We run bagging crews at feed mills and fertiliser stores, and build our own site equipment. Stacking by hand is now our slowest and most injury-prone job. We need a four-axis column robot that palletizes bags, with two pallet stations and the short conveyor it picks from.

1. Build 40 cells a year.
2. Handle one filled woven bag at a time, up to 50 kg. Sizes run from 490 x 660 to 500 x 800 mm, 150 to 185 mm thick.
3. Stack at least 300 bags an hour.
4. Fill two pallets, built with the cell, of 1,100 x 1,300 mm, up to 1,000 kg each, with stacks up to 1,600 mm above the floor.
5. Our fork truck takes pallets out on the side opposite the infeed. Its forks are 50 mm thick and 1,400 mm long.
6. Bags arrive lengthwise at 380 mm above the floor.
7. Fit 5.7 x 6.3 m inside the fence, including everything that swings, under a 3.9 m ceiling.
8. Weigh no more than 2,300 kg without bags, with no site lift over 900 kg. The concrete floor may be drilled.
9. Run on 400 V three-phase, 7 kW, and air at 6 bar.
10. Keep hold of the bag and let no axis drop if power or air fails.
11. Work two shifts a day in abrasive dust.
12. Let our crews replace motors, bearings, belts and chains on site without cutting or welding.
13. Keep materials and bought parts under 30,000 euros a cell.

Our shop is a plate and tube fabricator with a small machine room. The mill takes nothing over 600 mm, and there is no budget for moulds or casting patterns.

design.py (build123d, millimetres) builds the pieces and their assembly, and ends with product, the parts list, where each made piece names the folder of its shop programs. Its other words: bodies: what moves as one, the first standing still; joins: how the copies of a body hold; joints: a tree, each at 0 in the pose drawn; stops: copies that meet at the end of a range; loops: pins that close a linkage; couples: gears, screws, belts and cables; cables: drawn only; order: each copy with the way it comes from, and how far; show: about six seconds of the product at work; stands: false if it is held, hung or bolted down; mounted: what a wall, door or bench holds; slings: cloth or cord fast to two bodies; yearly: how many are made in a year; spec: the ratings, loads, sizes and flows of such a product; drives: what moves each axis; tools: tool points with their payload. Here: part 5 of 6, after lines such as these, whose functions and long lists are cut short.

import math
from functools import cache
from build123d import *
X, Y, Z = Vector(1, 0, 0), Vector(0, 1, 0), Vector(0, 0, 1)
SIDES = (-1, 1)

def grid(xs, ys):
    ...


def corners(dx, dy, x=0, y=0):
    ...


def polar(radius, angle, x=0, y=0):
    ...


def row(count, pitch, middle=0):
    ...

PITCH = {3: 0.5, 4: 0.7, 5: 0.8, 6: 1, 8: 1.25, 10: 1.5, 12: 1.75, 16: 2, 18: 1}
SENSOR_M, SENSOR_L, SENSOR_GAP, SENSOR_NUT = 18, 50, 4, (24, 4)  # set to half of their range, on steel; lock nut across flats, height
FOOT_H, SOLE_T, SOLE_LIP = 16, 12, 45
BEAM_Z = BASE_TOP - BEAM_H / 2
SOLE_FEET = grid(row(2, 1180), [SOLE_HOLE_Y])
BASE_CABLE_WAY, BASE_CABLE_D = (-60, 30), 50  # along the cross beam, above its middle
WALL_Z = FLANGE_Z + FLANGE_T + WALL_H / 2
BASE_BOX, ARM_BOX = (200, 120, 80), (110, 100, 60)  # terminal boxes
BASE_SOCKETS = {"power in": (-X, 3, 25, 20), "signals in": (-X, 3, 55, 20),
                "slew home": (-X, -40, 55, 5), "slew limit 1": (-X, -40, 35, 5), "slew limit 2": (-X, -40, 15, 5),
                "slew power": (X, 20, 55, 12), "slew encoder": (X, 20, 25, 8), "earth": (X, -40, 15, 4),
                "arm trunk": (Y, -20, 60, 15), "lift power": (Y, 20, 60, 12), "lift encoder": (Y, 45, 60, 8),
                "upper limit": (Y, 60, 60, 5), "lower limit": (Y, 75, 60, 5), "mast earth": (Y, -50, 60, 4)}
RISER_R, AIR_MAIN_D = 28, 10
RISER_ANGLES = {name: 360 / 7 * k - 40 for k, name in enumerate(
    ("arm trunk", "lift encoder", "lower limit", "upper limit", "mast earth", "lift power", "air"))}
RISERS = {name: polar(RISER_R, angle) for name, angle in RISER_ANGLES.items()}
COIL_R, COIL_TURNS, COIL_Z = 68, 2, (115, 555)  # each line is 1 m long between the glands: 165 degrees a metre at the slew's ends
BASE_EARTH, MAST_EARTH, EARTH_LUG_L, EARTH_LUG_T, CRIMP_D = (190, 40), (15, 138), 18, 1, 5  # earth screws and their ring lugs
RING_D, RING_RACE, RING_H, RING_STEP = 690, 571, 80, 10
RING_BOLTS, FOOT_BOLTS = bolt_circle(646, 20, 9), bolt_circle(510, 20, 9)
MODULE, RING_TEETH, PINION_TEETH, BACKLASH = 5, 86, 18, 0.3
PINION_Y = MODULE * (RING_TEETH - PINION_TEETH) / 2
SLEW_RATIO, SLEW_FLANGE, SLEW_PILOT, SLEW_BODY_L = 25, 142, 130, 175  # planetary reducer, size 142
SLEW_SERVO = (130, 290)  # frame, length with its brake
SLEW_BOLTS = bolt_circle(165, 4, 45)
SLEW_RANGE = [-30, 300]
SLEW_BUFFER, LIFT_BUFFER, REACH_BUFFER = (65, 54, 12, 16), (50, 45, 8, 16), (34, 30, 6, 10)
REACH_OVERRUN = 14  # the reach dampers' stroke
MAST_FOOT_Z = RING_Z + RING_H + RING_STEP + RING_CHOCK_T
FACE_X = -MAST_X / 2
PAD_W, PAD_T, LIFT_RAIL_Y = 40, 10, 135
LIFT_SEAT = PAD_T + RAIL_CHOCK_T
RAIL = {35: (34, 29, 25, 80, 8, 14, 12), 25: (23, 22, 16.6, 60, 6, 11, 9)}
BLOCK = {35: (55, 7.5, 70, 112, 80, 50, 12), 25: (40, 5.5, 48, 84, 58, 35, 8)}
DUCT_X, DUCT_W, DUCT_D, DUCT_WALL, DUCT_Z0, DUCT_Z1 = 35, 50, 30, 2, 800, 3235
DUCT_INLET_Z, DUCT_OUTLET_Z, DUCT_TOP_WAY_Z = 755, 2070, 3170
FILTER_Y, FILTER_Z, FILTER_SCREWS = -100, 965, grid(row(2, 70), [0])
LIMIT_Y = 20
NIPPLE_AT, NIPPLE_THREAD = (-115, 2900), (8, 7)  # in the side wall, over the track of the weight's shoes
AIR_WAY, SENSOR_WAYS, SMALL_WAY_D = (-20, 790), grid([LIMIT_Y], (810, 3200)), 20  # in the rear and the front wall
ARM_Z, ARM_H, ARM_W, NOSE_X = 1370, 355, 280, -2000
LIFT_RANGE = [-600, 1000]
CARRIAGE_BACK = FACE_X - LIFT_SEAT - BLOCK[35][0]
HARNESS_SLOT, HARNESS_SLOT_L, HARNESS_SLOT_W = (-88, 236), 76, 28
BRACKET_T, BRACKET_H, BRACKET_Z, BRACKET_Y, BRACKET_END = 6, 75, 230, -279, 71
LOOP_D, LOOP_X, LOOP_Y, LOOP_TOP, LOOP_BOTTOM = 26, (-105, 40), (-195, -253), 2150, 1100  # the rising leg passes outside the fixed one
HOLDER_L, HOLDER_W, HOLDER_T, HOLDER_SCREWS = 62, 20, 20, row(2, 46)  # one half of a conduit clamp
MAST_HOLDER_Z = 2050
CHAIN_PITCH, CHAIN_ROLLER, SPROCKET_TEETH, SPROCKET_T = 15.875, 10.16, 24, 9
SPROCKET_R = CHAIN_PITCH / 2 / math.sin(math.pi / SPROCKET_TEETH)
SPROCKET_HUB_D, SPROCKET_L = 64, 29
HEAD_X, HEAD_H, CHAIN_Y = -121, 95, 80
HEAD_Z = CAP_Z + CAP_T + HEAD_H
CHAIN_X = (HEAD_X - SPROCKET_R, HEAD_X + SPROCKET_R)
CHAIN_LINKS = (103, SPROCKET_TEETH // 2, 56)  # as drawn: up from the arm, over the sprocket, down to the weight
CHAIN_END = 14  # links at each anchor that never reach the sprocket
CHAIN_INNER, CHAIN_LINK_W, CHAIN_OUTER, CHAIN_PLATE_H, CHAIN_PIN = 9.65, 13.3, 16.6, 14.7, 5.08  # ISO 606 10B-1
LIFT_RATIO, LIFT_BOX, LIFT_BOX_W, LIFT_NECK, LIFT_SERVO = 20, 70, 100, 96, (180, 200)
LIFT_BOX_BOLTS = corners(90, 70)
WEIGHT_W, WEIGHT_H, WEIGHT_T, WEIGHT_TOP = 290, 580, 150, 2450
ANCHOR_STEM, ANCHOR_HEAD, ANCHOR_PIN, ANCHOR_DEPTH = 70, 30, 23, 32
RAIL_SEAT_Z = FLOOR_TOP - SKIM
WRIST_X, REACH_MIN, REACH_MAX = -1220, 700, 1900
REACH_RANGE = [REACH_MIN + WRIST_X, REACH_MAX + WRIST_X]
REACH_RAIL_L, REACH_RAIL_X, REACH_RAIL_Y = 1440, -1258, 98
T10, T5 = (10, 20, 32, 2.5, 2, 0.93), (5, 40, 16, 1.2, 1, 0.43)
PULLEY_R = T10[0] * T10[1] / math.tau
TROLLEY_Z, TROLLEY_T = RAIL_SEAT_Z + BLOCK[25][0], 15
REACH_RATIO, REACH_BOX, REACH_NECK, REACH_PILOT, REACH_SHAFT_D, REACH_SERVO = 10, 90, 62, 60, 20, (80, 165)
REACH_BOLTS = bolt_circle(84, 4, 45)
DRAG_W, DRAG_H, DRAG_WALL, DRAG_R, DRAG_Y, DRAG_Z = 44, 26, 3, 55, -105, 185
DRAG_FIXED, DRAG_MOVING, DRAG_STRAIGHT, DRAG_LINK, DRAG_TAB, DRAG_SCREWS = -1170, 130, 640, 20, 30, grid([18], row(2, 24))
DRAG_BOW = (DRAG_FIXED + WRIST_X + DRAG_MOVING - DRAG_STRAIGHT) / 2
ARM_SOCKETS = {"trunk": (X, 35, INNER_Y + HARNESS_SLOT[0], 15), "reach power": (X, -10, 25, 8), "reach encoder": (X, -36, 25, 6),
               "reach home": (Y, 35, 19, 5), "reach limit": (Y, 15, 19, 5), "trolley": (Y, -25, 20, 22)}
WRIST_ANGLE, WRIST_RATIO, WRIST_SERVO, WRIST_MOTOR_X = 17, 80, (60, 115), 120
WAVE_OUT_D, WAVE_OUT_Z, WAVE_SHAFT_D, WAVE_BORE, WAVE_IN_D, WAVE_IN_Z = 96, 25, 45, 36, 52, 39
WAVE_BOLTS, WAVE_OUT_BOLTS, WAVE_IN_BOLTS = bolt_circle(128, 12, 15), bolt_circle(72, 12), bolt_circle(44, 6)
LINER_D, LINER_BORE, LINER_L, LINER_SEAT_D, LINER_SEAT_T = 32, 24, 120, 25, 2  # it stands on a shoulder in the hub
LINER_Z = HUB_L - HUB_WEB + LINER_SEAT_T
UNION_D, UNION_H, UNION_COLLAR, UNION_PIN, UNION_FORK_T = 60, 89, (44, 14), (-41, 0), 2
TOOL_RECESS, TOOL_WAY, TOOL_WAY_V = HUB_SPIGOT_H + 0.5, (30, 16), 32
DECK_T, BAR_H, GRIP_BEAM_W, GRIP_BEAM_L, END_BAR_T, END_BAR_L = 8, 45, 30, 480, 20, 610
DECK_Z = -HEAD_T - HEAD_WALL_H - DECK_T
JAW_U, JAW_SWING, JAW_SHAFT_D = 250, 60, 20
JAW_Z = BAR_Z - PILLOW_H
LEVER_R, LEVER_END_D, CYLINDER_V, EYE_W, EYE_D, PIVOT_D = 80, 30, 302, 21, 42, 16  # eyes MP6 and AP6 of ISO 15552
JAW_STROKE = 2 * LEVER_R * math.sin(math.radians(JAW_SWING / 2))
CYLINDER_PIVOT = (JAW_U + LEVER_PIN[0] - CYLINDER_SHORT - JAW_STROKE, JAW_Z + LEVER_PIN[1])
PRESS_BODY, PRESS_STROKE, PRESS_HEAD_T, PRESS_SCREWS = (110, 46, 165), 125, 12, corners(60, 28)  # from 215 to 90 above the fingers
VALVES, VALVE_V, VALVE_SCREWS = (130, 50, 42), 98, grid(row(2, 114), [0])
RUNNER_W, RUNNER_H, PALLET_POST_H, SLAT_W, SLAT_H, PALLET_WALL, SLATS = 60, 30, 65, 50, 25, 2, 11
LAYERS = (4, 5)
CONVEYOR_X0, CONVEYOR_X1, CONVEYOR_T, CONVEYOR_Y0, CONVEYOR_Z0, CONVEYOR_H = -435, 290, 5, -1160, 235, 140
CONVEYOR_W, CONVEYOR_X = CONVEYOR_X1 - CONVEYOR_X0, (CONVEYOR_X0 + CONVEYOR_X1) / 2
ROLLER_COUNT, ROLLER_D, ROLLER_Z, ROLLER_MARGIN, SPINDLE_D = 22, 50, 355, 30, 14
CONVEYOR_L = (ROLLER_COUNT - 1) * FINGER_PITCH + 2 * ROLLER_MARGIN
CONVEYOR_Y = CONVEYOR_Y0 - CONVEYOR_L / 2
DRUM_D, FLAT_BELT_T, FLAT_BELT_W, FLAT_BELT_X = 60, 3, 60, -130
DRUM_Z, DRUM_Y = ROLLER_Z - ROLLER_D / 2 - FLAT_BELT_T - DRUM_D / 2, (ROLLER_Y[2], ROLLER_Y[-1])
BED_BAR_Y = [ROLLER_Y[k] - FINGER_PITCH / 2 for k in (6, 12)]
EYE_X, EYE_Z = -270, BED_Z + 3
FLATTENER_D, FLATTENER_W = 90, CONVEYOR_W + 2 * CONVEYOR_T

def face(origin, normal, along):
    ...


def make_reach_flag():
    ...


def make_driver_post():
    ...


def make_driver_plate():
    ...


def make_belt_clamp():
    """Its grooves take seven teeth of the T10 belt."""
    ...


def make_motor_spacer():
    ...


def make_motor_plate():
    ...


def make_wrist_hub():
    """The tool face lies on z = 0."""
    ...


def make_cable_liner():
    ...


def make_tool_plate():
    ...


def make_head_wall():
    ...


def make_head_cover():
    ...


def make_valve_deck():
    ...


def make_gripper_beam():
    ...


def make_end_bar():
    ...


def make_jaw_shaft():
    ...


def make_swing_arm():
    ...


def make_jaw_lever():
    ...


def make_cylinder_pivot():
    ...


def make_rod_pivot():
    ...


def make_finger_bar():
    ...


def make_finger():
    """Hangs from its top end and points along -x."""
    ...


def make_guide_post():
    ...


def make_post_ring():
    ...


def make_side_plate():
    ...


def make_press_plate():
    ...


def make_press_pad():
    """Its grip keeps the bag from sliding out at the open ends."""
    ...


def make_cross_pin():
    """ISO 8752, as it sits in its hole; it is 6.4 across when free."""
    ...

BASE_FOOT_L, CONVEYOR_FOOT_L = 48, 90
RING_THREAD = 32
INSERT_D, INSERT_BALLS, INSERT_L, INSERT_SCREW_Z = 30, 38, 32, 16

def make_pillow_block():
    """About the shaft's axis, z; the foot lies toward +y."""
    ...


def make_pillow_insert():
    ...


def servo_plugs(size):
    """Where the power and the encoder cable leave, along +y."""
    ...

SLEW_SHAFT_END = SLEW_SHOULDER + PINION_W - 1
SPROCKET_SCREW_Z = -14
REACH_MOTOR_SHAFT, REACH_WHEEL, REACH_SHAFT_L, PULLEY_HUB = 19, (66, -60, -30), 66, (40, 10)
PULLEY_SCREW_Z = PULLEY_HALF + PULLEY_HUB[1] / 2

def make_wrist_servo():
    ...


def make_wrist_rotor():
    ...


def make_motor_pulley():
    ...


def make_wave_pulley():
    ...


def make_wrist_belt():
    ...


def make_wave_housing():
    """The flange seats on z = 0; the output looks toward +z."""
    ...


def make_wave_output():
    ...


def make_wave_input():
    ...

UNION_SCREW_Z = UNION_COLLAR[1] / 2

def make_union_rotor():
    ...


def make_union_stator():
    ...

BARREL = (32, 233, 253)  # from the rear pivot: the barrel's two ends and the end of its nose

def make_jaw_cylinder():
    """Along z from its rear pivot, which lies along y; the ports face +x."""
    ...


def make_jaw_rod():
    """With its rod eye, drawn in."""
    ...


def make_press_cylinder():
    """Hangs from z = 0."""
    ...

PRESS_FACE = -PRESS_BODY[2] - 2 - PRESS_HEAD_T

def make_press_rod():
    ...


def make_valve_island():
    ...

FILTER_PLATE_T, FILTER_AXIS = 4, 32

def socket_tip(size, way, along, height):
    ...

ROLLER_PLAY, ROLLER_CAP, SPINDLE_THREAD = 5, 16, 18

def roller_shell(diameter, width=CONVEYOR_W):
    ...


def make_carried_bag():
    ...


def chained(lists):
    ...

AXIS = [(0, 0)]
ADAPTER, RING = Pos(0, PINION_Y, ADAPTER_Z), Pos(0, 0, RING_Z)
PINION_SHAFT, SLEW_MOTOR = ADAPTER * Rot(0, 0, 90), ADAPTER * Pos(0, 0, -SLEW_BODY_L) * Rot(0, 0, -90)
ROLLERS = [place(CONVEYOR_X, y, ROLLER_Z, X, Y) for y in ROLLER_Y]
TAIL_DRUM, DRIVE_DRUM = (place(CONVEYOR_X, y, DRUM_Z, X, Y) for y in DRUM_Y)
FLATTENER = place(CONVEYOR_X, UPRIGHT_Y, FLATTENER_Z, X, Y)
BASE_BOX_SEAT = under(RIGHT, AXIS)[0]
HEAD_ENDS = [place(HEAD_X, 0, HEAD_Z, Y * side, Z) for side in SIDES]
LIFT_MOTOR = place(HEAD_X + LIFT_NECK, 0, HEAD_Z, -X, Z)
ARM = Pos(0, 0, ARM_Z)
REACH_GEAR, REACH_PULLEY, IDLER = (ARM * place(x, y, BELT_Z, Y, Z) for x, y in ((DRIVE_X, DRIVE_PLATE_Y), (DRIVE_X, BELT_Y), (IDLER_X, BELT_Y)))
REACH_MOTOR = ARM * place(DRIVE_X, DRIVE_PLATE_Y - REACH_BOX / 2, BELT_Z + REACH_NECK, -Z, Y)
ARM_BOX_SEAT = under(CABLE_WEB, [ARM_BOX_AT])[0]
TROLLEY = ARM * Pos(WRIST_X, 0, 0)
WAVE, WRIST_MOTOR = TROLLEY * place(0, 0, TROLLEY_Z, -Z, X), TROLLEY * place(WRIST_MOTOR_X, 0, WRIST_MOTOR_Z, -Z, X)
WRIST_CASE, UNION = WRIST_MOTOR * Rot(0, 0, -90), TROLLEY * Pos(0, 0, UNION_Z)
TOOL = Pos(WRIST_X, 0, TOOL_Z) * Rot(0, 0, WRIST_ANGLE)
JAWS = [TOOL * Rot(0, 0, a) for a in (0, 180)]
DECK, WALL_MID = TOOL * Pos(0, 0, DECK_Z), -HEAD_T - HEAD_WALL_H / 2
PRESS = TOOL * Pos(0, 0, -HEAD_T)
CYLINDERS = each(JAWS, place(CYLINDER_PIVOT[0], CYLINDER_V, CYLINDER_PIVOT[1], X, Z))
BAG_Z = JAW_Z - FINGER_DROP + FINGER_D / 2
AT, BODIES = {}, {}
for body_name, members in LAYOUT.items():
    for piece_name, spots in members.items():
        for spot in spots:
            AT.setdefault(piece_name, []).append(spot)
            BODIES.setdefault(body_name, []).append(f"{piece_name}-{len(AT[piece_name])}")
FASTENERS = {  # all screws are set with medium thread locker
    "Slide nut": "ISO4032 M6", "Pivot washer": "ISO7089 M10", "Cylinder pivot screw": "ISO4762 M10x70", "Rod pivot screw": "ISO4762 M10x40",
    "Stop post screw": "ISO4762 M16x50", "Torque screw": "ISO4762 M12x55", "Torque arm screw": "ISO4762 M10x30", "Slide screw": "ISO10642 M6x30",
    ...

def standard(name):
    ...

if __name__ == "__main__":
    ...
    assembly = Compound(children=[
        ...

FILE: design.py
        *[at * make_belt_clamp() for at in AT["Belt clamp"]],  # Belt clamp
        *[at * standard("Clamp screw") for at in AT["Clamp screw"]],  # Clamp screw
        *[at * make_wave_housing() for at in AT["Wave housing"]],  # Wave housing
        *[at * standard("Wave screw") for at in AT["Wave screw"]],  # Wave screw
        *[at * make_motor_spacer() for at in AT["Motor spacer"]],  # Motor spacer
        *[at * make_motor_plate() for at in AT["Motor plate"]],  # Motor plate
        *[at * standard("Spacer screw") for at in AT["Spacer screw"]],  # Spacer screw
        *[at * make_wrist_servo() for at in AT["Wrist servo"]],  # Wrist servo
        *[at * standard("Wrist servo screw") for at in AT["Wrist servo screw"]],  # Wrist servo screw
        *[at * make_wrist_belt() for at in AT["Wrist belt"]],  # Wrist belt
        *[at * make_union_stator() for at in AT["Union stator"]],  # Union stator
        *[at * standard("Union pin") for at in AT["Union pin"]],  # Union pin
        *[at * make_reach_flag() for at in AT["Reach flag"]],  # Reach flag
        *[at * make_driver_post() for at in AT["Driver post"]],  # Driver post
        *[at * standard("Trolley screw") for at in AT["Trolley screw"]],  # Trolley screw
        *[at * make_driver_plate() for at in AT["Driver plate"]],  # Driver plate
        *[at * standard("Driver screw") for at in AT["Driver screw"]],  # Driver screw
        *[at * make_wave_input() for at in AT["Wave input"]],  # Wave input
        *[at * make_wave_pulley() for at in AT["Wave pulley"]],  # Wave pulley
        *[at * standard("Wave pulley screw") for at in AT["Wave pulley screw"]],  # Wave pulley screw
        *[at * make_wrist_rotor() for at in AT["Wrist rotor"]],  # Wrist rotor
        *[at * make_motor_pulley() for at in AT["Motor pulley"]],  # Motor pulley
        *[at * standard("Motor set screw") for at in AT["Motor set screw"]],  # Motor set screw
        *[at * make_wave_output() for at in AT["Wave output"]],  # Wave output
        *[at * make_wrist_hub() for at in AT["Wrist hub"]],  # Wrist hub
        *[at * standard("Hub screw") for at in AT["Hub screw"]],  # Hub screw
        *[at * make_cable_liner() for at in AT["Cable liner"]],  # Cable liner
        *[at * make_union_rotor() for at in AT["Union rotor"]],  # Union rotor
        *[at * standard("Union set screw") for at in AT["Union set screw"]],  # Union set screw
        *[at * standard("Gripper dowel") for at in AT["Gripper dowel"]],  # Gripper dowel
        *[at * make_tool_plate() for at in AT["Tool plate"]],  # Tool plate
        *[at * standard("Tool screw") for at in AT["Tool screw"]],  # Tool screw
        *[at * standard("Tool dowel") for at in AT["Tool dowel"]],  # Tool dowel
        *[at * make_head_wall() for at in AT["Head wall"]],  # Head wall
        *[at * standard("Head wall screw") for at in AT["Head wall screw"]],  # Head wall screw
        *[at * make_head_cover() for at in AT["Head cover"]],  # Head cover
        *[at * standard("Head cover screw") for at in AT["Head cover screw"]],  # Head cover screw
        *[at * make_valve_deck() for at in AT["Valve deck"]],  # Valve deck
        *[at * make_valve_island() for at in AT["Valve island"]],  # Valve island
        *[at * standard("Valve screw") for at in AT["Valve screw"]],  # Valve screw
        *[at * make_press_cylinder() for at in AT["Press cylinder"]],  # Press cylinder
        *[at * standard("Press cylinder screw") for at in AT["Press cylinder screw"]],  # Press cylinder screw
        *[at * make_gripper_beam() for at in AT["Gripper beam"]],  # Gripper beam
        *[at * standard("Frame screw") for at in AT["Frame screw"]],  # Frame screw
        *[at * make_end_bar() for at in AT["End bar"]],  # End bar
        *[at * standard("End bar screw") for at in AT["End bar screw"]],  # End bar screw
        *[at * make_pillow_block() for at in AT["Pillow block"]],  # Pillow block
        *[at * standard("Pillow screw") for at in AT["Pillow screw"]],  # Pillow screw
        *[at * make_cylinder_pivot() for at in AT["Cylinder pivot"]],  # Cylinder pivot
        *[at * standard("Pivot washer") for at in AT["Pivot washer"]],  # Pivot washer
        *[at * standard("Cylinder pivot screw") for at in AT["Cylinder pivot screw"]],  # Cylinder pivot screw
        *[at * make_guide_post() for at in AT["Guide post"]],  # Guide post
        *[at * make_post_ring() for at in AT["Post ring"]],  # Post ring
        *[at * standard("Post screw") for at in AT["Post screw"]],  # Post screw
        *[at * make_side_plate() for at in AT["Side plate"]],  # Side plate
        *[at * standard("Side plate screw") for at in AT["Side plate screw"]],  # Side plate screw
        *[at * make_press_rod() for at in AT["Press rod"]],  # Press rod
        *[at * make_press_plate() for at in AT["Press plate"]],  # Press plate
        *[at * standard("Press plate screw") for at in AT["Press plate screw"]],  # Press plate screw
        *[at * make_press_pad() for at in AT["Press pad"]],  # Press pad
        *[at * make_jaw_shaft() for at in AT["Jaw shaft"]],  # Jaw shaft
        *[at * make_pillow_insert() for at in AT["Pillow insert"]],  # Pillow insert
        *[at * standard("Insert set screw") for at in AT["Insert set screw"]],  # Insert set screw
        *[at * make_swing_arm() for at in AT["Swing arm"]],  # Swing arm
        *[at * make_jaw_lever() for at in AT["Jaw lever"]],  # Jaw lever
        *[at * make_cross_pin() for at in AT["Cross pin"]],  # Cross pin
        *[at * make_rod_pivot() for at in AT["Rod pivot"]],  # Rod pivot
        *[at * standard("Rod pivot screw") for at in AT["Rod pivot screw"]],  # Rod pivot screw
        *[at * make_finger_bar() for at in AT["Finger bar"]],  # Finger bar
        *[at * standard("Finger bar screw") for at in AT["Finger bar screw"]],  # Finger bar screw
        *[at * make_finger() for at in AT["Finger"]],  # Finger
        *[at * standard("Finger screw") for at in AT["Finger screw"]],  # Finger screw
        *[at * make_jaw_cylinder() for at in AT["Jaw cylinder"]],  # Jaw cylinder
        *[at * make_jaw_rod() for at in AT["Jaw rod"]],  # Jaw rod
        *[at * make_carried_bag() for at in AT["Carried bag"]],  # Carried bag
        *[at * roller_shell(DRUM_D) for at in AT["Drive drum"]],  # Drive drum
        *[at * roller_shell(DRUM_D) for at in AT["Tail drum"]],  # Tail drum
        *[at * roller_shell(FLATTENER_D, FLATTENER_W) for at in AT["Flattener"]],  # Flattener
        *[at * roller_shell(ROLLER_D) for at in AT["Roller"]],  # Roller
    ])


# ---------------------------------------------------------------- the product

def xyz(v):
    return [round(c, 4) + 0 for c in Vector(v)]


def point(frame, x=0, y=0, z=0):
    return xyz((frame * Pos(x, y, z)).position)


def heading(frame, way=Z):
    return xyz((frame * Pos(way)).position - frame.position)


def copies(*names):
    """All copies of the pieces named; a copy's own name stands for itself."""
    return chained([f"{name}-{k + 1}" for k in range(len(AT[name]))] if name in AT else [name] for name in names)


def some(name, *numbers):
    return [f"{name}-{k}" for k in numbers]


def made(material, finish, *names):
    return {name: {"folder": name.lower().replace(" ", "_"), "material": material, "finish": finish} for name in names}


def bought(name, material, finish, grams, threads=(), **more):
    return {"bought": name, "material": material, "finish": finish, "grams": grams, **({"threads": list(threads)} if threads else {}), **more}


def threads(plane, points, size, depth, male=False):
    """Threads that run from a plane, against its normal."""
    return [{"male": male, "d": size, "pitch": PITCH[size], "from": point(plane.location, *p), "to": point(plane.location, *p, -depth)} for p in points]


def level(z, way=1):
    return face((0, 0, z), Z * way, X)


STEEL, SHEET, SHAFTING, ALLOY, STAINLESS, ACETAL = "mild steel S235", "steel DC01", "steel C45", "aluminium 6061-T6", "stainless steel 304", "acetal (POM)"
GREY, ORANGE, WHITE, BEIGE, DARK = "#5f686c paint", "#f07a1e paint", "#e9e9e6 paint", "#c4c0b4 paint", "#3a3c3e paint"
ANODISED, BLACK = "anodised aluminium", "#1c1c1e paint"

SLEW_DRIVE = "servo 2.3 kW 400 V, 15 N m, 1500 rpm, 24 V brake 20 N m, absolute encoder, on planetary reducer 25:1"
LIFT_DRIVE = "servo 3.1 kW 400 V, 14.8 N m, 2000 rpm, 24 V brake 20 N m, absolute encoder, on shaft-mounted right-angle reducer 20:1"
REACH_DRIVE = "servo 0.75 kW, 2.4 N m, 3000 rpm, 24 V brake 3.2 N m, absolute encoder, on right-angle planetary reducer 10:1"
WRIST_DRIVE = "servo motor 0.4 kW, 1.27 N m, 3000 rpm, absolute encoder"
WAVE_UNIT = "sealed strain wave wrist gear 32 with crossed roller bearing for 580 N m and a 36 mm cable way, 80:1, 153 N m"
UNION_UNIT = "rotary union for one air line of 8, 10 bar, with 12 slip rings, 24 V 2 A"
SLEWING_RING = "four-point ball slewing ring 690, sealed, inner gear module 5, 86 teeth"
LIFT_GUIDE, REACH_GUIDE = "profile rail and carriage 35, 2560 long, 49.5 kN", "profile rail and carriage 25, 1440 long, 26.5 kN"
JAW_CYLINDER = "ISO air cylinder 63 x 80 with spherical rear eye and rod eye, piloted check valves, flow controls and reed switches, 1870 N at 6 bar"
PRESS_CYLINDER = "guided air cylinder 32 x 125, 483 N at 6 bar"
PILLOW_UNIT, IDLER_UNIT, BALL_BEARING = "pillow block UP004, shaft 20", "toothed idler T10, 20 teeth, on two ball bearings", "ball bearing 6206-2RS"
ROLLER_UNIT, TAIL_UNIT, DRUM_UNIT = "conveyor roller 50 x 725 on ball bearings", "conveyor roller 60 x 725 on ball bearings", "drum motor 60 x 725, 400 V 90 W, 0.4 m/s"
SPINDLE_THREADS = chained(threads(level(end * CONVEYOR_W / 2, end), AXIS, 8, SPINDLE_THREAD) for end in SIDES)
FLATTENER_UNIT = "conveyor roller 90 x 735 on ball bearings"
LIFT_CHAIN = f"roller chain 10B-1, {sum(CHAIN_LINKS)} links with a connecting link at each end, 22 kN"
CHOCKING = "steel-filled epoxy chocking paste, cast in place, 150 N/mm2"
SENSOR_THREAD = threads(Plane.XY, AXIS, SENSOR_M, SENSOR_L - 8, True)
SACK = dict(material="woven polypropylene cloth, filled", finish="#dcc49c plastic", prop=True)


def block_threads(size):
    return threads(level(BLOCK[size][0]), corners(BLOCK[size][5], BLOCK[size][5]), RAIL[size][4], BLOCK[size][6])


PIECES = {
    **made(STEEL, GREY, "Sole plate", "Rear sole", "Cross beam", "Rear beam", "Beam cap", "Spine beam", "Tie beam", "Seat pad", "Pedestal flange", "Pedestal front",
           "Pedestal rear", "Pedestal left", "Pedestal right", "Pedestal top", "Hatch", "Gland plate"),
    **made(STEEL, ORANGE, "Mast foot", "Mast tube", "Gusset", "Mast flange", "Rail pad", "Top stop", "Mast cap", "Carriage", "Chain lug", "Lug rib",
           "Slew lug", "Mast lid", "Bracket block"),
    **made(STEEL, "#d9501e paint", "Arm root", "Arm floor", "Belt web", "Cable web", "Nose plate", "Rear stop", "Drive plate", "Jack lug", "Switch lug"),
    **made(STEEL, "zinc steel", "Slew adapter", "Pinion washer", "Stop post", "Idler slide", "Loop bracket", "Torque arm", "Reach flag"),
    **made(STEEL, DARK, "Counterweight"),
    **made(STEEL, "#6b3d1e paint", "Pallet rail"),
    **made(STEEL, "#d8b52a paint", "Pallet stop"),
    **made(STEEL, "#85898c paint", "Pallet runner", "Pallet post", "Pallet end", "Pallet slat"),
    **made(STEEL, BEIGE, "Conveyor comb", "Conveyor side", "Conveyor rail", "Conveyor bearer", "Conveyor leg", "Leg plate", "Bed bar", "Belt bed",
           "Stay post", "Upright"),
    **made(SHEET, WHITE, "Hood top", "Hood side"),
    **made(SHEET, DARK, "Head cover"),
    **made("alloy steel 42CrMo4", "blackened steel", "Slew pinion"),
    **made(SHAFTING, "blackened steel", "Home flag", "Head shaft", "Wrist hub", "Jaw shaft", "Cylinder pivot", "Rod pivot", "Cable liner"),
    **made(ALLOY, ANODISED, "Foot stop", "Head cheek", "Head front", "Head roof", "Bearing cover", "Cable duct", "Tie bar", "Trolley plate",
           "Clamp base", "Belt clamp", "Motor spacer", "Motor plate", "Valve deck", "Gripper beam", "End bar", "Swing arm", "Jaw lever",
           "Finger bar", "Guide post", "Post ring", "Chain shelf", "Driver post", "Driver plate"),
    **made(ALLOY, DARK, "Tool plate", "Head wall"),
    **made(STAINLESS, "stainless steel", "Finger", "Side plate", "Press plate", "Bag guide", "Near stay", "Far stay"),
    **made(ACETAL, "black plastic", "Weight guide"),
    **made("rubber NR", "black rubber", "Press pad"),
    **{name: {"bought": size} for name, size in FASTENERS.items()},
    "Slewing ring outer": bought(SLEWING_RING, "alloy steel", "#d6d6d2 paint", 66000),
    "Slewing ring inner": bought(SLEWING_RING, "alloy steel", "grey steel", 62000, threads(level(RING_H + RING_STEP), FOOT_BOLTS, 16, RING_THREAD)),
    "Slew servo": bought(SLEW_DRIVE, "aluminium", BLACK, 12200),
    "Slew rotor": bought(SLEW_DRIVE, "steel", "bright steel", 3200),
    "Slew reducer": bought(SLEW_DRIVE, "steel", "grey steel", 13500, threads(Plane.XY, SLEW_BOLTS, 10, 18)),
    "Slew output": bought(SLEW_DRIVE, "steel", "bright steel", 5500, threads(level(SLEW_SHAFT_END), AXIS, 12, 28)),
    "Lift servo": bought(LIFT_DRIVE, "aluminium", "#2c2e31 paint", 17000),
    "Lift rotor": bought(LIFT_DRIVE, "steel", "bright steel", 5000),
    "Lift reducer": bought(LIFT_DRIVE, "aluminium", "aluminium", 9500, threads(face((0, -LIFT_BOX, 0), -Y, X), LIFT_BOX_BOLTS, 10, 20)),
    "Lift output": bought(LIFT_DRIVE, "steel", "bright steel", 3000),
    "Reach servo": bought(REACH_DRIVE, "aluminium", BLACK, 2900),
    "Reach rotor": bought(REACH_DRIVE, "steel", "bright steel", 700),
    "Reach reducer": bought(REACH_DRIVE, "aluminium", "aluminium", 3400, threads(Plane.XY, REACH_BOLTS, 6, 12)),
    "Reach output": bought(REACH_DRIVE, "steel", "bright steel", 900),
    "Wrist servo": bought(WRIST_DRIVE, "aluminium", BLACK, 1000),
    "Wrist rotor": bought(WRIST_DRIVE, "steel", "bright steel", 350),
    "Wave housing": bought(WAVE_UNIT, "alloy steel", "grey steel", 2000),
    "Wave output": bought(WAVE_UNIT, "bearing steel", "bright steel", 750, threads(level(WAVE_OUT_Z), WAVE_OUT_BOLTS, 5, 11)),
    "Wave input": bought(WAVE_UNIT, "alloy steel", "bright steel", 400, threads(level(-WAVE_IN_Z, -1), WAVE_IN_BOLTS, 3, 4.5)),
    "Union stator": bought(UNION_UNIT, "aluminium", BLACK, 380),
    "Union rotor": bought(UNION_UNIT, "steel", "bright steel", 320, threads(face((UNION_COLLAR[0] / 2, 0, UNION_SCREW_Z), X, Y), AXIS, 5, 6)),
    "Head bearing outer": bought(BALL_BEARING, "bearing steel", "bright steel", 120),
    "Head bearing inner": bought(BALL_BEARING, "bearing steel", "bright steel", 80),
    "Lift rail": bought(LIFT_GUIDE, "bearing steel", "grey steel", 16100),
    "Lift block": bought(LIFT_GUIDE, "bearing steel", "ground steel", 1450, block_threads(35)),
    "Reach rail": bought(REACH_GUIDE, "bearing steel", "ground steel", 4600),
    "Reach block": bought(REACH_GUIDE, "bearing steel", "ground steel", 510, block_threads(25)),
    "Sprocket": bought("sprocket 10B-1, 24 teeth, bore 35, keyway 10", "steel C45", "blackened steel", 1050,
                       threads(face((SPROCKET_HUB_D / 2, 0, SPROCKET_SCREW_Z), X, Y), AXIS, 8, 11)),
    "Chain anchor": bought("chain anchor bolt M12 for roller chain 10B-1", "steel", "zinc steel", 120, threads(Plane.XY, AXIS, 12, ANCHOR_STEM, True)),
    "Arm chain": bought(LIFT_CHAIN, "steel", "blackened steel", 210),
    "Weight chain": bought(LIFT_CHAIN, "steel", "blackened steel", 210),
    **{name: bought(CHOCKING, "resin", "dark grey plastic", grams) for name, grams in (("Ring chock", 380), ("Foot chock", 310), ("Rail chock", 590))},
    "Energy chain end": bought("energy chain 38 x 20 inside, radius 55, 810 long, with two end brackets", "PA6-GF30", "black plastic", 15),
    "Loop holder": bought("half of a ribbed clamp for corrugated conduit 26", "PA6", "black plastic", 20),
    "Torque pad": bought("torque arm buffer 36 x 13, polyurethane 90 Shore A", "rubber", "black rubber", 14),
    "Torque washer": bought("large washer ISO 7093, 13 x 37 x 3", "steel", "zinc steel", 22),
    "Hood pad": bought("self-adhesive EPDM foam washer 20 x 5.5 x 2", "foam", "black rubber", 0.2),
    "Sensor nut": bought("lock nut M18 x 1 for a sensor", "brass", "nickel", 8, threads(level(SENSOR_NUT[1]), AXIS, SENSOR_M, SENSOR_NUT[1])),
    "Grease elbow": bought("elbow grease nipple M8 with dust cap", "steel", BLACK, 30, threads(Plane.XY, AXIS, *NIPPLE_THREAD, True)),
    "Pinion key": bought("parallel key DIN 6885 A 12 x 8 x 50", "steel C45", "bright steel", 36),
    "Reach key": bought("parallel key DIN 6885 A 6 x 6 x 45", "steel C45", "bright steel", 12),
    "Head key": bought("parallel key DIN 6885 A 10 x 8 x 170", "steel C45", "bright steel", 105),
    "Reach pulley": bought("timing pulley T10, 20 teeth, 32 mm belt, bore 20, keyway 6", "aluminium", "aluminium", 290,
                           threads(face((PULLEY_HUB[0] / 2, 0, PULLEY_SCREW_Z), X, Y), AXIS, 6, 7)),
    "Idler": bought(IDLER_UNIT, "aluminium", "aluminium", 220),
    "Idler sleeve": bought(IDLER_UNIT, "bearing steel", "bright steel", 200),
    "Reach belt": bought("timing belt T10, 32 wide, steel cord, endless, 3320 long", "rubber", "black rubber", 500, flexible=True),
    "Motor pulley": bought("timing pulley T5, 40 teeth, 16 mm belt, bore 14", "aluminium", "aluminium", 170,
                           threads(face((PULLEY_R - 2, 0, 0), X, Y), AXIS, 5, PULLEY_R - 9)),
    "Wave pulley": bought("timing pulley T5, 40 teeth, 16 mm belt, bore 36, six holes", "aluminium", "aluminium", 120),

    "Wrist belt": bought("timing belt T5, 16 wide, endless, 440 long", "rubber", "black rubber", 16, flexible=True),
    "Pillow block": bought(PILLOW_UNIT, "zinc", DARK, 160),
    "Pillow insert": bought(PILLOW_UNIT, "bearing steel", "bright steel", 90, threads(face((0, -INSERT_D / 2, INSERT_SCREW_Z), -Y, X), AXIS, 5, 5)),
    "Jaw cylinder": bought(JAW_CYLINDER, "aluminium", ANODISED, 2000),
    "Jaw rod": bought(JAW_CYLINDER, "chromed steel C45", "chrome", 850),
    "Cross pin": bought("slotted spring pin ISO 8752 6 x 40", "spring steel", "blackened steel", 6),
    "Press cylinder": bought(PRESS_CYLINDER, "aluminium", DARK, 1450, threads(Plane.XY, PRESS_SCREWS, 6, 14)),
    "Press rod": bought(PRESS_CYLINDER, "steel", "chrome", 850, threads(level(PRESS_FACE, -1), PRESS_SCREWS, 6, PRESS_HEAD_T)),
    "Valve island": bought("valve island, three 5/2 solenoid valves with two coils, 24 V 1 W each, check valve and pressure switch in its inlet, sensor inputs",
                           "aluminium", BLACK, 650),
    "Filter regulator": bought("air filter regulator G3/8 with lockable shut-off valve, gauge and bracket, 10 bar", "aluminium", BLACK, 750),
    "Base terminal box": bought("terminal box 200 x 120 x 80 with terminals and keyed sockets, 400 V 32 A", "aluminium", "light grey paint", 1900),
    "Arm terminal box": bought("terminal box 110 x 100 x 60 with terminals and keyed sockets, 400 V 16 A", "aluminium", "light grey paint", 700),
    "Proximity switch": bought("inductive proximity switch M18 x 1, 24 V PNP, 8 mm", "brass", "nickel", 50, SENSOR_THREAD),
    "Photo eye": bought("diffuse photoelectric sensor M18 x 1, 24 V PNP, 400 mm", "brass", "nickel", 50, SENSOR_THREAD),
    "Cable grommet": bought("rubber grommet for hole 50", "rubber", "black rubber", 15),
    "Beam grommet": bought("rubber grommet for hole 50, wall 6", "rubber", "black rubber", 13),
    "Duct grommet": bought("rubber edge grommet for tube 50 x 30", "rubber", "black rubber", 3),
    "Earth lug": bought("ring terminal M5, 4 mm2", "copper", "tin", 2),
    "Guide washer": bought("large washer ISO 7093, 10.5 x 30 x 2.5", "steel", "zinc steel", 12),
    "Blind grommet": bought("blind rubber grommet for hole 32", "rubber", "black rubber", 14),
    "Mast gland": bought("split rubber cable gland for hole 100, seven ways", "rubber", "black rubber", 260),
    "Base gland": bought("split rubber cable gland for hole 100, wall 10, seven ways", "rubber", "black rubber", 140),
    "Grease plug": bought("blind rubber plug for hole 50", "rubber", "black rubber", 60),
    "Cap grommet": bought("rubber edge grommet for hole 50, wall 15", "rubber", "black rubber", 5),
    "Inlet grommet": bought("rubber edge grommet for hole 60, wall 8", "rubber", "black rubber", 4),
    "Mast grommet": bought("rubber edge grommet for hole 36, wall 8", "rubber", "black rubber", 3),
    "Sheet grommet": bought("rubber edge grommet for hole 36, wall to 2", "rubber", "black rubber", 2),
    "Small grommet": bought("rubber edge grommet for hole 20, wall 8", "rubber", "black rubber", 2),
    **{name: bought(f"elastomer damper {size[0]} x {size[1]} with steel end plates, {rating}, stud M{size[2]}", "rubber", "black rubber", grams,
                    threads(Plane.XY, AXIS, *size[2:], True))
       for name, size, rating, grams in (("Slew buffer", SLEW_BUFFER, "650 J over 27 mm", 230), ("Lift buffer", LIFT_BUFFER, "220 J over 22 mm", 110),
                                         ("Reach buffer", REACH_BUFFER, f"42 J over {REACH_OVERRUN} mm", 35))},
    "Bellows": bought("folded way bellows 376 wide, coated cloth, hook-and-loop end frames", "fabric", "#121214 rubber", 1500, flexible=True),
    "Base foot": bought("levelling foot M16 x 34, base 80", "steel", "zinc steel", 420, threads(level(BASE_FOOT_L), AXIS, 16, BASE_FOOT_L - 14, True)),
    "Conveyor foot": bought("levelling foot M16 x 76, base 80", "steel", "zinc steel", 480, threads(level(CONVEYOR_FOOT_L), AXIS, 16, CONVEYOR_FOOT_L - 14, True)),
    "Roller": bought(ROLLER_UNIT, "steel", "zinc steel", 1450),
    "Roller spindle": bought(ROLLER_UNIT, "steel", "bright steel", 900, SPINDLE_THREADS),
    "Tail drum": bought(TAIL_UNIT, "steel", "zinc steel", 1750),
    "Tail spindle": bought(TAIL_UNIT, "steel", "bright steel", 900, SPINDLE_THREADS),
    "Flattener": bought(FLATTENER_UNIT, "steel", WHITE, 2900),
    "Flattener spindle": bought(FLATTENER_UNIT, "steel", "bright steel", 910,
                                chained(threads(level(end * FLATTENER_W / 2, end), AXIS, 8, SPINDLE_THREAD) for end in SIDES)),
    "Drive drum": bought(DRUM_UNIT, "steel", "zinc steel", 1750),
    "Drum motor": bought(DRUM_UNIT, "steel", "bright steel", 3200, SPINDLE_THREADS),
    "Conveyor belt": bought("flat belt 60 x 3, laced", "rubber", "black rubber", 750, flexible=True),
    "Bag": {"bought": "filled bag, 25 kg, pressed flat in the stack", "grams": 25000, **SACK},
    "Top bag": {"bought": "filled bag, 25 kg", "grams": 25000, **SACK},
    "Carried bag": {"bought": "filled bag, 50 kg", "grams": 50000, **SACK},
}
PIECES["Sole plate"]["threads"] = PIECES["Rear sole"]["threads"] = threads(level(SOLE_T), SOLE_FEET, 16, SOLE_T)
PIECES["Counterweight"]["threads"] = threads(face((0, 0, WEIGHT_T / 2), Y, X), grid((-CHAIN_Y, CHAIN_Y), [0]), 12, ANCHOR_DEPTH + 5)


def join(kind, first, second):
    """Each copy of the first list to the copy of the second that stands at its place; a shorter list repeats its copies."""
    a, b = (copies(names) if isinstance(names, str) else names for names in (first, second))
    count = max(len(a), len(b))
    return [[a[k * len(a) // count], b[k * len(b) // count], kind] for k in range(count)]


def pallet_joins(k):
    runners = some("Pallet runner", *range(6 * k + 1, 6 * k + 7))
    posts, ends = some("Pallet post", *range(9 * k + 1, 9 * k + 10)), some("Pallet end", *range(4 * k + 1, 4 * k + 5))
    slats = some("Pallet slat", *range(SLATS * k + 1, SLATS * (k + 1) + 1))
    return (join("weld", runners[:3], posts) + join("weld", runners[3:], posts) + join("weld", runners[3:5], ends) + join("weld", runners[4:], ends)
            + chained(join("weld", [stringer], slats) for stringer in runners[3:])
            + join("rests", runners[:3:2], some("Pallet rail", 2 * k + 1, 2 * k + 2)))


def layers(k):
    """The bags of one stack, layer by layer."""
    first = 4 * sum(n - 1 for n in LAYERS[:k])
    return [some("Bag", *range(first + 4 * n + 1, first + 4 * n + 5)) for n in range(LAYERS[k] - 1)] + [some("Top bag", *range(4 * k + 1, 4 * k + 5))]


def stack_joins(k):
    on_slats = [[bag, f"Pallet slat-{SLATS * k + first + n}", "rests"] for bag, first in zip(layers(k)[0], (2, 7, 2, 7)) for n in range(4)]
    return on_slats + chained(join("rests", upper, lower) for lower, upper in zip(layers(k), layers(k)[1:]))


WALLS = copies("Pedestal front", "Pedestal rear", "Pedestal left", "Pedestal right")
WEBS, CONVEYOR_SIDES = copies("Belt web", "Cable web"), copies("Conveyor comb", "Conveyor side")
CROSS_BEAMS = copies("Cross beam", "Rear beam")
WELDS = [  # MIG fillets, those of the arm frame on its inside; the hood is TIG welded and ground flush
    (CROSS_BEAMS, copies("Sole plate", "Rear sole")), ("Beam cap", CROSS_BEAMS * 2), ("Spine beam", "Cross beam"), ("Spine beam", "Rear beam"),
    ("Tie beam", "Spine beam-1"), ("Tie beam", "Spine beam-2"), ("Seat pad", "Spine beam"), ("Gland plate", "Spine beam-1"),
    (WALLS, "Pedestal flange"), (WALLS, "Pedestal top"), (WALLS[2:], "Pedestal front"), (WALLS[2:], "Pedestal rear"),
    (copies("Mast foot", "Gusset", "Mast flange", "Rail pad", "Top stop", "Slew lug"), "Mast tube"), (copies("Gusset", "Slew lug"), "Mast foot"),
    (copies("Chain lug", "Lug rib"), "Carriage"), ("Lug rib", "Chain lug"),
    (WEBS, "Arm root"), (WEBS, "Nose plate"), (WEBS, "Rear stop"), ("Jack lug", "Belt web"), ("Switch lug", "Cable web"),
    ("Hood side", "Hood top"), ("Pallet stop", "Pallet rail"),
    *[(copies("Conveyor bearer", "Bed bar"), side) for side in CONVEYOR_SIDES], ("Conveyor rail", "Conveyor side"), ("Belt bed", "Bed bar"),
    ("Conveyor leg", copies("Conveyor bearer") * 2), ("Leg plate", "Conveyor leg"),
    ("Stay post", CONVEYOR_SIDES), ("Upright", CONVEYOR_SIDES), (copies("Near stay", "Far stay"), "Bag guide"),
]
JOINS = [
    *chained(join("weld", *pair) for pair in WELDS),
    *pallet_joins(0), *pallet_joins(1), *stack_joins(0), *stack_joins(1),
    *join("press", "Head bearing inner", "Head shaft"), *join("press", "Cable liner", "Wrist hub"),
    *join("press", "Root dowel", "Carriage"), *join("press", "Tool dowel", "Wrist hub"), *join("press", "Cross pin", "Jaw shaft"),
    *join("press", "Ring dowel", copies("Pedestal top", "Pedestal top", "Mast foot")), *join("press", "Union pin", "Motor plate"),
    *join("press", "Gripper dowel", some("Head wall", 2, 1, 2, 1)),
    *join("snap", "Base gland", "Gland plate"), *join("snap", "Grease plug", "Mast foot"),
    *join("glue", "Hood pad", WEBS), *join("glue", "Press pad", "Press plate"),
    *join("glue", copies("Ring chock", "Foot chock", "Rail chock"), copies("Pedestal top", "Mast foot", "Rail pad")),
    *join("linked", copies("Weight chain", "Arm chain"), "Chain anchor"), *join("press", "Rail pin", "Arm floor"),
    *join("snap", "Cable grommet", "Pedestal front"), *join("snap", "Blind grommet", copies("Pedestal left", "Mast tube", "Mast tube")),
    *join("snap", "Beam grommet", "Cross beam-1"), *join("press", "Duct grommet", "Cable duct"),
    *join("snap", "Mast gland", "Mast foot"), *join("snap", "Cap grommet", "Mast cap"), *join("snap", "Sheet grommet", copies("Cable duct", "Head cover")),
    *join("snap", copies("Inlet grommet", "Mast grommet", "Small grommet"), "Mast tube"),
    *join("glue", "Bellows", copies("Mast cap", "Carriage")),  # held by self-adhesive hook-and-loop tape, and peels off for service
]


def hinge(name, on, moves, frame, way=Z, **more):
    return {"name": name, "type": "hinge", "on": on, "moves": moves, "at": point(frame), "axis": heading(frame, way), **more}


def slide(name, on, moves, frame, way, travel, **more):
    return {**hinge(name, on, moves, frame, way), "type": "slide", "range": travel, **more}


JAWS_OPEN = {"rod 1": -JAW_STROKE, "rod 2": -JAW_STROKE}
JOINTS = [
    hinge("slew", "base", "mast", RING * Pos(0, 0, (RING_H + RING_STEP) / 2), range=SLEW_RANGE),
    slide("lift", "mast", "arm", ARM * Pos(FACE_X - LIFT_SEAT - RAIL[35][1] / 2, -LIFT_RAIL_Y, ARM_H / 2), Z, LIFT_RANGE,
          after={"slew": 55, "reach": REACH_RANGE[1]}),
    slide("reach", "arm", "trolley", TROLLEY * Pos(45, -REACH_RAIL_Y, RAIL_SEAT_Z + RAIL[25][1] / 2), -X, REACH_RANGE),
    hinge("wrist", "trolley", "gripper", TROLLEY * Pos(0, 0, TROLLEY_Z - 9), range=[-180 - WRIST_ANGLE, 180 - WRIST_ANGLE]),
    hinge("slew pinion", "base", "slew pinion", ADAPTER),
    hinge("slew rotor", "base", "slew rotor", SLEW_MOTOR),
    hinge("head shaft", "mast", "head shaft", HEAD_ENDS[1]),
    hinge("lift rotor", "mast", "lift rotor", LIFT_MOTOR),
    slide("counterweight", "mast", "counterweight", Pos(0, 0, WEIGHT_TOP), Z, [-LIFT_RANGE[1], -LIFT_RANGE[0]]),
    hinge("reach pulley", "arm", "reach pulley", REACH_GEAR),
    hinge("reach rotor", "arm", "reach rotor", REACH_MOTOR),
    hinge("idler", "arm", "idler", IDLER),
    hinge("wrist input", "trolley", "wrist input", TROLLEY * Pos(0, 0, TROLLEY_Z + 12)),
    hinge("wrist rotor", "trolley", "wrist rotor", WRIST_MOTOR, -Z),
    slide("press", "gripper", "press", PRESS * Pos(0, 0, -PRESS_BODY[2] / 2), -Z, [0, PRESS_STROKE]),
    *chained([hinge(f"cylinder {k}", "gripper", f"cylinder {k}", seat, Y, range=[-3, 3]),
              slide(f"rod {k}", f"cylinder {k}", f"rod {k}", seat * Pos(0, 0, BARREL[1]), Z, [-JAW_STROKE, 0]),
              hinge(f"jaw {k}", "gripper", f"jaw {k}", jaw * Pos(JAW_U, 0, JAW_Z), -Y, range=[0, JAW_SWING])]
             for k, (jaw, seat) in enumerate(zip(JAWS, CYLINDERS), 1)),
    slide("bag", "gripper", "bag", TOOL * Pos(0, 0, BAG_Z), -Z, [0, 205], loose=True, after=JAWS_OPEN),
    hinge("conveyor", "base", "drive drum", DRIVE_DRUM),
    hinge("tail drum", "base", "tail drum", TAIL_DRUM),
    hinge("flattener", "base", "flattener", FLATTENER),
    *[hinge(f"roller {k}", "base", f"roller {k}", seat) for k, seat in enumerate(ROLLERS, 1)],
]

COUPLES = [
    {"follows": "slew pinion", "drive": "slew", "ratio": RING_TEETH / PINION_TEETH, "between": copies("Slew pinion", "Slewing ring inner")},
    {"follows": "slew rotor", "drive": "slew pinion", "ratio": SLEW_RATIO, "between": copies("Slew rotor", "Slew output"), "unit": True},
    # two roller chains run from the arm over the sprockets to the weight
    {"follows": "head shaft", "drive": "lift", "ratio": 360 / (SPROCKET_TEETH * CHAIN_PITCH), "cable": True},
    {"follows": "counterweight", "drive": "lift", "ratio": -1, "cable": True},
    {"follows": "lift rotor", "drive": "head shaft", "ratio": LIFT_RATIO, "between": copies("Lift rotor", "Lift output"), "unit": True},
    {"follows": "reach pulley", "drive": "reach", "ratio": 360 / (T10[0] * T10[1]), "between": copies("Reach pulley", "Belt clamp"), "belt": "Reach belt-1"},
    {"follows": "idler", "drive": "reach pulley", "between": copies("Idler", "Reach pulley"), "belt": "Reach belt-1"},
    {"follows": "reach rotor", "drive": "reach pulley", "ratio": REACH_RATIO, "between": copies("Reach rotor", "Reach output"), "unit": True},
    {"follows": "wrist input", "drive": "wrist", "ratio": -WRIST_RATIO, "between": copies("Wave input", "Wave output"), "unit": True},
    {"follows": "wrist rotor", "drive": "wrist input", "between": copies("Motor pulley", "Wave pulley"), "belt": "Wrist belt-1"},
    {"follows": "tail drum", "drive": "conveyor", "between": copies("Tail drum", "Drive drum"), "belt": "Conveyor belt-1"},
    *[{"follows": f"roller {k}", "drive": "conveyor", "between": [f"Roller-{k}", "Drive drum-1"], "belt": "Conveyor belt-1", "crossed": True}
      for k in range(3, ROLLER_COUNT + 1)],  # the first two rollers run free
]

DRIVES = [
    {"joint": "slew", "by": copies("Slew servo", "Slew rotor"), "rated": 1400, "peak": 3500, "speed": 75, "brake": True},
    {"joint": "lift", "by": copies("Lift servo", "Lift rotor"), "rated": 4300, "peak": 10000, "speed": 600, "brake": True},
    {"joint": "reach", "by": copies("Reach servo", "Reach rotor"), "rated": 670, "peak": 1900, "speed": 1000, "brake": True},
    {"joint": "wrist", "by": copies("Wrist servo", "Wrist rotor"), "rated": 63, "peak": 137, "speed": 225},
    *[{"joint": f"rod {k}", "by": [f"Jaw cylinder-{k}", f"Jaw rod-{k}"], "rated": 1570, "peak": 1870, "speed": 160} for k in (1, 2)],
    {"joint": "press", "by": copies("Press cylinder", "Press rod"), "rated": 410, "peak": 483, "speed": 200},
    {"joint": "conveyor", "by": copies("Drum motor", "Drive drum"), "rated": 5, "peak": 10, "speed": 760},
]

# Electrics. The cabinet (isolator, breakers, safety relay, PLC, four servo drives, braking resistor, inverter, 24 V supply) stands apart and is left out.
#   Rails: 400 V 3~ 16 A from the mains through the isolator, a 16 A breaker, a type B residual current device and two
#     contactors, with a breaker for each drive; 24 V DC 10 A from the cabinet's supply, fused at 4 A for the brakes and 4 A for the rest;
#     5 V 0.3 A from each drive for its encoder; air at 6 bar, 500 l/min. Protective earth runs in every motor cable,
#     and by green and yellow wires to screws in the pedestal, on the mast's cap and on the conveyor, each on a spot masked from the paint.
#   Slew servo: drive 1, 6 A, 18 A peak; power cable 4G1.5 with a pair for the brake (24 V 0.9 A, brake output of drive 1), and an encoder cable.
#   Lift servo: drive 2, 8 A, 24 A peak; power cable 4G2.5 with a pair for the brake (24 V 1 A, brake output of drive 2), and an encoder cable.
#   Reach servo: drive 3, 2.2 A, 6.6 A peak, brake 24 V 0.5 A on its brake output; wrist servo: drive 4, 1.4 A, 4.2 A peak; both by the arm trunk
#     (2 x 4G0.75, the brake pair, two encoder lines, 16 signal cores) to the arm terminal box, and from there by a power and an encoder cable each.
#   Slew home and limits, lift limits (at the counterweight), reach home and limit: PLC inputs, 15 mA each, by the terminal boxes.
#   Six valve coils (PLC outputs, 42 mA each; the jaws stay shut without power), pressure switch, bag eye and two reed switches: the
#     gripper's signal cable, through the twelve slip rings. Check valves on the cylinders keep the jaws shut if a hose bursts.
#   Stop buttons on the cabinet and the guard switches: two channels of the safety relay, stop category 1. The drives brake at once into
#     the resistor (slew 16 degrees, reach 85 mm); after 0.5 s the relay takes the torque off, opens both contactors and drops the three brakes.
#     On a mains failure the spring brakes alone stop the slew in 15 degrees and the reach in 60 mm; the wrist stops by its gear's friction.
#   The two cabinet cables carry 22 power cores and 24 screened pairs.
HOSE, EARTH, BEND = "#2a5fb0 plastic", "green and yellow plastic", 3.1  # bend radius in diameters


def run(body, radius, *stations):
    """A cable's way on one body: straight from station to station, and round each at the radius."""
    spots = [Vector(*spot) for spot in stations]
    ways = [(b - a).normalized() for a, b in zip(spots, spots[1:])]
    marks = [(spots[0], ways[0])]
    for spot, before, after in zip(spots[1:], ways, ways[1:]):
        back = radius * math.tan(math.radians(before.get_angle(after)) / 2)
        marks += [(spot - before * back, before), (spot + after * back, after)]
    marks.append((spots[-1], ways[-1]))
    return [[body, xyz(spot), xyz(way)] for k, (spot, way) in enumerate(marks) if not k or (spot - marks[k - 1][0]).length > 3]


def cable(d, *legs, finish="black rubber"):
    """Each leg is a list of ready points, or a body and its stations."""
    return {"d": d, "finish": finish, "through": chained(leg if isinstance(leg, list) else run(leg[0], BEND * d, *leg[1:]) for leg in legs)}


def on(frame, *stations):
    return [point(frame, *spot) for spot in stations]


def beside(points, dx, dy):
    return [[body, xyz(Vector(*spot) + Vector(dx, dy)), way] for body, spot, way in points]


def ports(seat, size, sockets):
    return {name: point(seat, *socket_tip(size, *socket[:3])) for name, socket in sockets.items()}


PORT = {**ports(BASE_BOX_SEAT, BASE_BOX, BASE_SOCKETS), **ports(ARM_BOX_SEAT, ARM_BOX, ARM_SOCKETS)}
BASE_LUG, CONVEYOR_LUG, MAST_LUG = (point(seat, -EARTH_LUG_L, 0, CRIMP_D / 2) for seat in AT["Earth lug"])


def via(start, *moves):
    """Stations from a start; each move names the coordinates that change."""
    stations = [dict(zip("xyz", start))]
    for move in moves:
        stations.append({**stations[-1], **move})
    return [tuple(spot.values()) for spot in stations]


DROP_Z, BUNDLE_X, CABINET_Y = 45, -320, CONVEYOR_Y - CONVEYOR_L / 2 - 30
BEAM_WAY = (BASE_CABLE_WAY[0], BEAM_Z + BASE_CABLE_WAY[1])


def from_cabinet(d, dx, dz, spread):
    """Along the floor, through the front beam and up to the grommet."""
    x, z = BEAM_WAY[0] + dx, BEAM_WAY[1] + dz
    return [(BUNDLE_X + spread, CABINET_Y, d / 2), (BUNDLE_X + spread, -2150, d / 2), (-240 + spread, -1810, d / 2), (-100 + 2 * spread, -1290, d / 2),
            (x, -1170, z), (x, -700, z), (dx, -430, WALL_Z + dz)]


def to_conveyor(d, spread, x, y, z):
    return cable(d, ("base", (BUNDLE_X + spread, CABINET_Y, d / 2), (BUNDLE_X + spread, y - 150, d / 2), (x, y, d / 2), (x, y, z)))


def onto_axis(line):
    """Low in the base, and up through the lower gland."""
    return (*RISERS[line], DROP_Z), (*RISERS[line], COIL_Z[0])


def coil(line):
    """From gland to gland; the coil opens and closes as the mast turns."""
    def spot(t):
        swell, turn = math.sin(math.pi * t) ** 2, t - math.sin(math.tau * t) / math.tau
        return Vector(*polar(RISER_R + (COIL_R - RISER_R) * swell, RISER_ANGLES[line] + 360 * COIL_TURNS * turn), COIL_Z[0] + (COIL_Z[1] - COIL_Z[0]) * t)
    return [["base", xyz(spot(t)), xyz((spot(t + 0.001) - spot(t - 0.001)).normalized())] for t in (k / 20 for k in range(1, 21))]


def into_mast(port):
    return run("base", BEND * BASE_SOCKETS[port][3], *via(PORT[port], dict(z=312), dict(x=165), dict(z=DROP_Z)), *onto_axis(port)) + coil(port)


def into_duct(centre, lane, z):
    return (*centre, MAST_FOOT_Z), (*centre, z), (lane[0], -100, z), (*lane, z)


def up_the_mast(port, lane, inlet_z, way, *stations, **more):
    """By the duct to its top, and back into the mast above the counterweight."""
    top = (way[0], -196, DUCT_TOP_WAY_Z + way[1])
    return cable(BASE_SOCKETS[port][3], into_mast(port),
                 ("mast", *into_duct(RISERS[port], lane, inlet_z), (*lane, 2900), (*top[:2], 3000), top, (top[0], -100, top[2]), *stations), **more)


SLEW_PLUGS, LIFT_PLUGS, REACH_PLUGS, WRIST_PLUGS = (on(motor, *servo_plugs(size)) for motor, size in (
    (SLEW_MOTOR, SLEW_SERVO), (LIFT_MOTOR, LIFT_SERVO), (REACH_MOTOR, REACH_SERVO), (WRIST_CASE, WRIST_SERVO)))
TAILS = [point(spot, z=-SENSOR_L) for spot in AT["Proximity switch"]]
LIMIT_PLUGS = [point(spot, 0, side * 6, 4 - SENSOR_L) for spot, side in zip(AT["Proximity switch"][3:5], SIDES)]  # angled, from below and from above
FILTER_X, FILTER_PORTS = -FACE_X + FILTER_AXIS, row(2, 52, FILTER_Y)
TRUNK_LANE, AIR_LANE = (33, -191), (50, -196)
LOOP_R, LOOP_WAY = math.dist(*zip(LOOP_X, LOOP_Y)) / 2, xyz(Vector(LOOP_X[1] - LOOP_X[0], LOOP_Y[1] - LOOP_Y[0]).normalized())
HOLDER_Z, SLOT_Z = ARM_Z + BRACKET_Z, ARM_Z + HARNESS_SLOT[1]
LIFT_LOOP = [
    ["mast", [DUCT_X, -213, DUCT_OUTLET_Z + 8], [-0.3, -0.5, 0.81]], ["mast", [-34, -212, LOOP_TOP], [-0.98, 0.2, 0]],
    ["mast", [LOOP_X[0], LOOP_Y[0], MAST_HOLDER_Z + HOLDER_T + 5], [0, 0, -1]], ["mast", [LOOP_X[0], LOOP_Y[0], MAST_HOLDER_Z - 5], [0, 0, -1]],
    ["arm", xyz((LOOP_X[0], LOOP_Y[0], LOOP_BOTTOM + LOOP_R)), [0, 0, -1]],
    ["arm", [sum(LOOP_X) / 2, sum(LOOP_Y) / 2, LOOP_BOTTOM], LOOP_WAY], ["arm", xyz((LOOP_X[1], LOOP_Y[1], LOOP_BOTTOM + LOOP_R)), [0, 0, 1]],
    ["arm", [LOOP_X[1], LOOP_Y[1], HOLDER_Z + HOLDER_T], [0, 0, 1]]]


def into_arm(dx, dy, z):
    """From the loop's holder behind the bracket, and through the slot in the carriage."""
    x, y, gap = LOOP_X[1] + dx, LOOP_Y[1] + dy, CARRIAGE_BACK + 13
    return (x, y, HOLDER_Z + HOLDER_T), (x, y, z + 58), (-50, y, z + 58), (-130, y, z), (gap, y, z), (gap, HARNESS_SLOT[0], z)


DRAG_RUNS = row(2, 2 * DRAG_R, ARM_Z + DRAG_Z + DRAG_R)  # heights of the energy chain's two runs
DRAG_LANES = {"links": DRAG_Y, "power": DRAG_Y - 13, "encoder": DRAG_Y - 6, "signals": DRAG_Y + 2, "air": DRAG_Y + 11}


def in_the_chain(lane):
    y, (low, high) = DRAG_LANES[lane], DRAG_RUNS
    return [["arm", [DRAG_FIXED, y, low], [-1, 0, 0]], ["arm", [DRAG_BOW, y, low], [-1, 0, 0]],
            ["arm", [DRAG_BOW - DRAG_R, y, (low + high) / 2], [0, 0, 1]], ["arm", [DRAG_BOW, y, high], [1, 0, 0]]]


def energy_chain():
    """Its rolling links, drawn round."""
    ends = ((DRAG_FIXED - DRAG_LINK, DRAG_Y, DRAG_RUNS[0]), (WRIST_X + DRAG_MOVING - DRAG_LINK, DRAG_Y, DRAG_RUNS[1]))
    return cable(DRAG_H, [["arm", list(ends[0]), [-1, 0, 0]]], in_the_chain("links")[1:], [["trolley", list(ends[1]), [1, 0, 0]]], finish="black plastic")


def off_the_chain(lane, turn, end):
    """Across the trolley behind its servo, and down to a plug or to the union."""
    start = (WRIST_X + DRAG_MOVING, DRAG_LANES[lane], DRAG_RUNS[1])
    last = dict(z=end[2]) if end[0] > WRIST_X else dict(x=end[0])
    return "trolley", *via(start, dict(x=WRIST_X + turn), dict(y=end[1]), last), end


def to_trolley(d, lane, turn, end):
    start = (PORT["trolley"][0], DRAG_LANES[lane], PORT["trolley"][2])
    return cable(d, ("arm", *via(start, dict(z=DRAG_RUNS[0]), dict(x=DRAG_FIXED + 60))), in_the_chain(lane), off_the_chain(lane, turn, end))


def lift_chain(y):
    """One row of plates of the running links, on the pitch line beside the sprocket's teeth."""
    wrap = [["head shaft" if a == 90 else "mast", xyz((x, y, z)), xyz((math.sin(math.radians(a)), 0, -math.cos(math.radians(a))))]
            for a in (180, 135, 90, 45, 0) for x, z in [polar(SPROCKET_R, a, HEAD_X, HEAD_Z)]]
    rise, fall = ([[body, xyz((x, y, HEAD_Z - (links - CHAIN_END) * CHAIN_PITCH + CHAIN_PLATE_H / 2)), [0, 0, way]]]
                  for body, x, links, way in zip(("arm", "counterweight"), CHAIN_X, CHAIN_LINKS[::2], (1, -1)))
    return cable(round((CHAIN_OUTER - CHAIN_INNER) / 2, 1), rise, wrap, fall, finish="blackened steel")


ISLAND_V, ISLAND_Z = row(2, VALVES[1], VALVE_V), DECK_Z + DECK_T + 25


def to_island(d, u, z):
    """From the union's rotor down the liner, and past the press cylinder."""
    return cable(d, ("gripper", *on(TOOL, (u, 0, LINER_Z + LINER_L + 16), (u, 0, 37), (u, TOOL_WAY_V, 7), (u, TOOL_WAY_V, z), (u, ISLAND_V[0], z))))


def jaw_line(k, d, lane, along, rise, finish):
    """From the valve island through a head cover to a port, or the reed switch, of a jaw's cylinder."""
    u, dz = lane
    z, end = WALL_MID + dz, (CYLINDER_PIVOT[0] + along, CYLINDER_V - 8, CYLINDER_PIVOT[1] + rise)
    start = [(u, ISLAND_V[1], z)] if k == 0 else [(47, -VALVE_V - u, z), (112 + u, -VALVE_V - u, z), (112 + u, 95 + u, z), (u, 95 + u, z)]
    return cable(d, ("gripper", *on(JAWS[k], *start, (u, 160, z), (end[0], 230, end[2]), (end[0], 262, end[2]))),
                 [[f"cylinder {k + 1}", point(JAWS[k], *end), heading(JAWS[k], Y)]], finish=finish)


CABLES = [
    *[lift_chain(y) for side in SIDES for y in row(2, (CHAIN_OUTER + CHAIN_INNER) / 2, side * CHAIN_Y)], energy_chain(),
    # cabinet: motor power, then signals; the conveyor's eyes; its motor, whose lead leaves by the hollow spindle
    *[cable(20, ("base", *from_cabinet(20, dx, z - WALL_Z, dx), (dx, turn, z), (x, turn, z), (x, y, z)))
      for dx, turn, (x, y, z) in ((10.5, -268, PORT["power in"]), (-10.5, -244, PORT["signals in"]))],
    *[to_conveyor(5, 70 + 30 * k, EYE_X, y, EYE_Z - SENSOR_L) for k, y in enumerate(BED_BAR_Y[::-1])],
    cable(5, ("base", (CONVEYOR_X1 - 2.5, CABINET_Y - 100, 2.5), (CONVEYOR_X1 - 2.5, DRUM_Y[1], 2.5), (CONVEYOR_X1 - 2.5, DRUM_Y[1], DRUM_Z - SPINDLE_D / 2))),
    # protective earth of the pedestal, the conveyor and the mast
    cable(4, ("base", *via(PORT["earth"], dict(y=125), dict(x=BASE_LUG[0], y=150)), BASE_LUG), finish=EARTH),
    cable(4, ("base", *via(CONVEYOR_LUG, dict(y=CABINET_Y), dict(z=2), dict(y=CABINET_Y - 100))), finish=EARTH),
    up_the_mast("mast earth", (43, -182), 768, (39, 11),
                *via(MAST_LUG, dict(x=50), dict(z=3335), dict(x=76), dict(z=DUCT_TOP_WAY_Z + 11))[::-1], finish=EARTH),
    # slew: power with brake, encoder, home and limit switches
    *[cable(d, ("base", (x, y, z), (x, PINION_Y + dy, z), (drop, PINION_Y + dy, z), (drop, PINION_Y, plug[2]), plug))
      for d, (x, y, z), dy, drop, plug in zip((12, 8), (PORT["slew power"], PORT["slew encoder"]), (0, 25), (150, 180), SLEW_PLUGS)],
    *[cable(5, ("base", *via(PORT[port], dict(y=y), dict(x=tail[0]), dict(y=tail[1])), tail))
      for port, y, tail in zip(("slew home", "slew limit 1", "slew limit 2"), (-150, -130, -140), TAILS)],
    # lift: power with brake, encoder, upper and lower limit
    up_the_mast("lift power", (19, -184), 749, (28, 0), (LIFT_PLUGS[0][0], 148, DUCT_TOP_WAY_Z), (LIFT_PLUGS[0][0], 148, HEAD_Z), LIFT_PLUGS[0]),
    up_the_mast("lift encoder", (52, -183), 753, (42, 0), (104, 136, DUCT_TOP_WAY_Z), (104, 136, 3325), (LIFT_PLUGS[1][0], 136, 3355),
                (LIFT_PLUGS[1][0], 136, HEAD_Z), LIFT_PLUGS[1]),
    cable(5, into_mast("upper limit"), ("mast", *via((*RISERS["upper limit"], MAST_FOOT_Z), dict(z=SENSOR_WAYS[0][1]), dict(x=-100, y=LIMIT_Y),
                                                    dict(x=LIMIT_PLUGS[0][0])), LIMIT_PLUGS[0])),
    up_the_mast("lower limit", (24, -198), 762, (32, 11), (-100, *SENSOR_WAYS[1]), (LIMIT_PLUGS[1][0], *SENSOR_WAYS[1]), LIMIT_PLUGS[1]),
    # arm trunk, and the conduit round it and the air hose
    cable(15, into_mast("arm trunk"), ("mast", *into_duct(RISERS["arm trunk"], TRUNK_LANE, 741), (*TRUNK_LANE, DUCT_OUTLET_Z - 45)),
          beside(LIFT_LOOP[:-1], -3, -3), ("arm", *into_arm(-3, -3, SLOT_Z + 4), PORT["trunk"])),
    cable(LOOP_D, LIFT_LOOP),
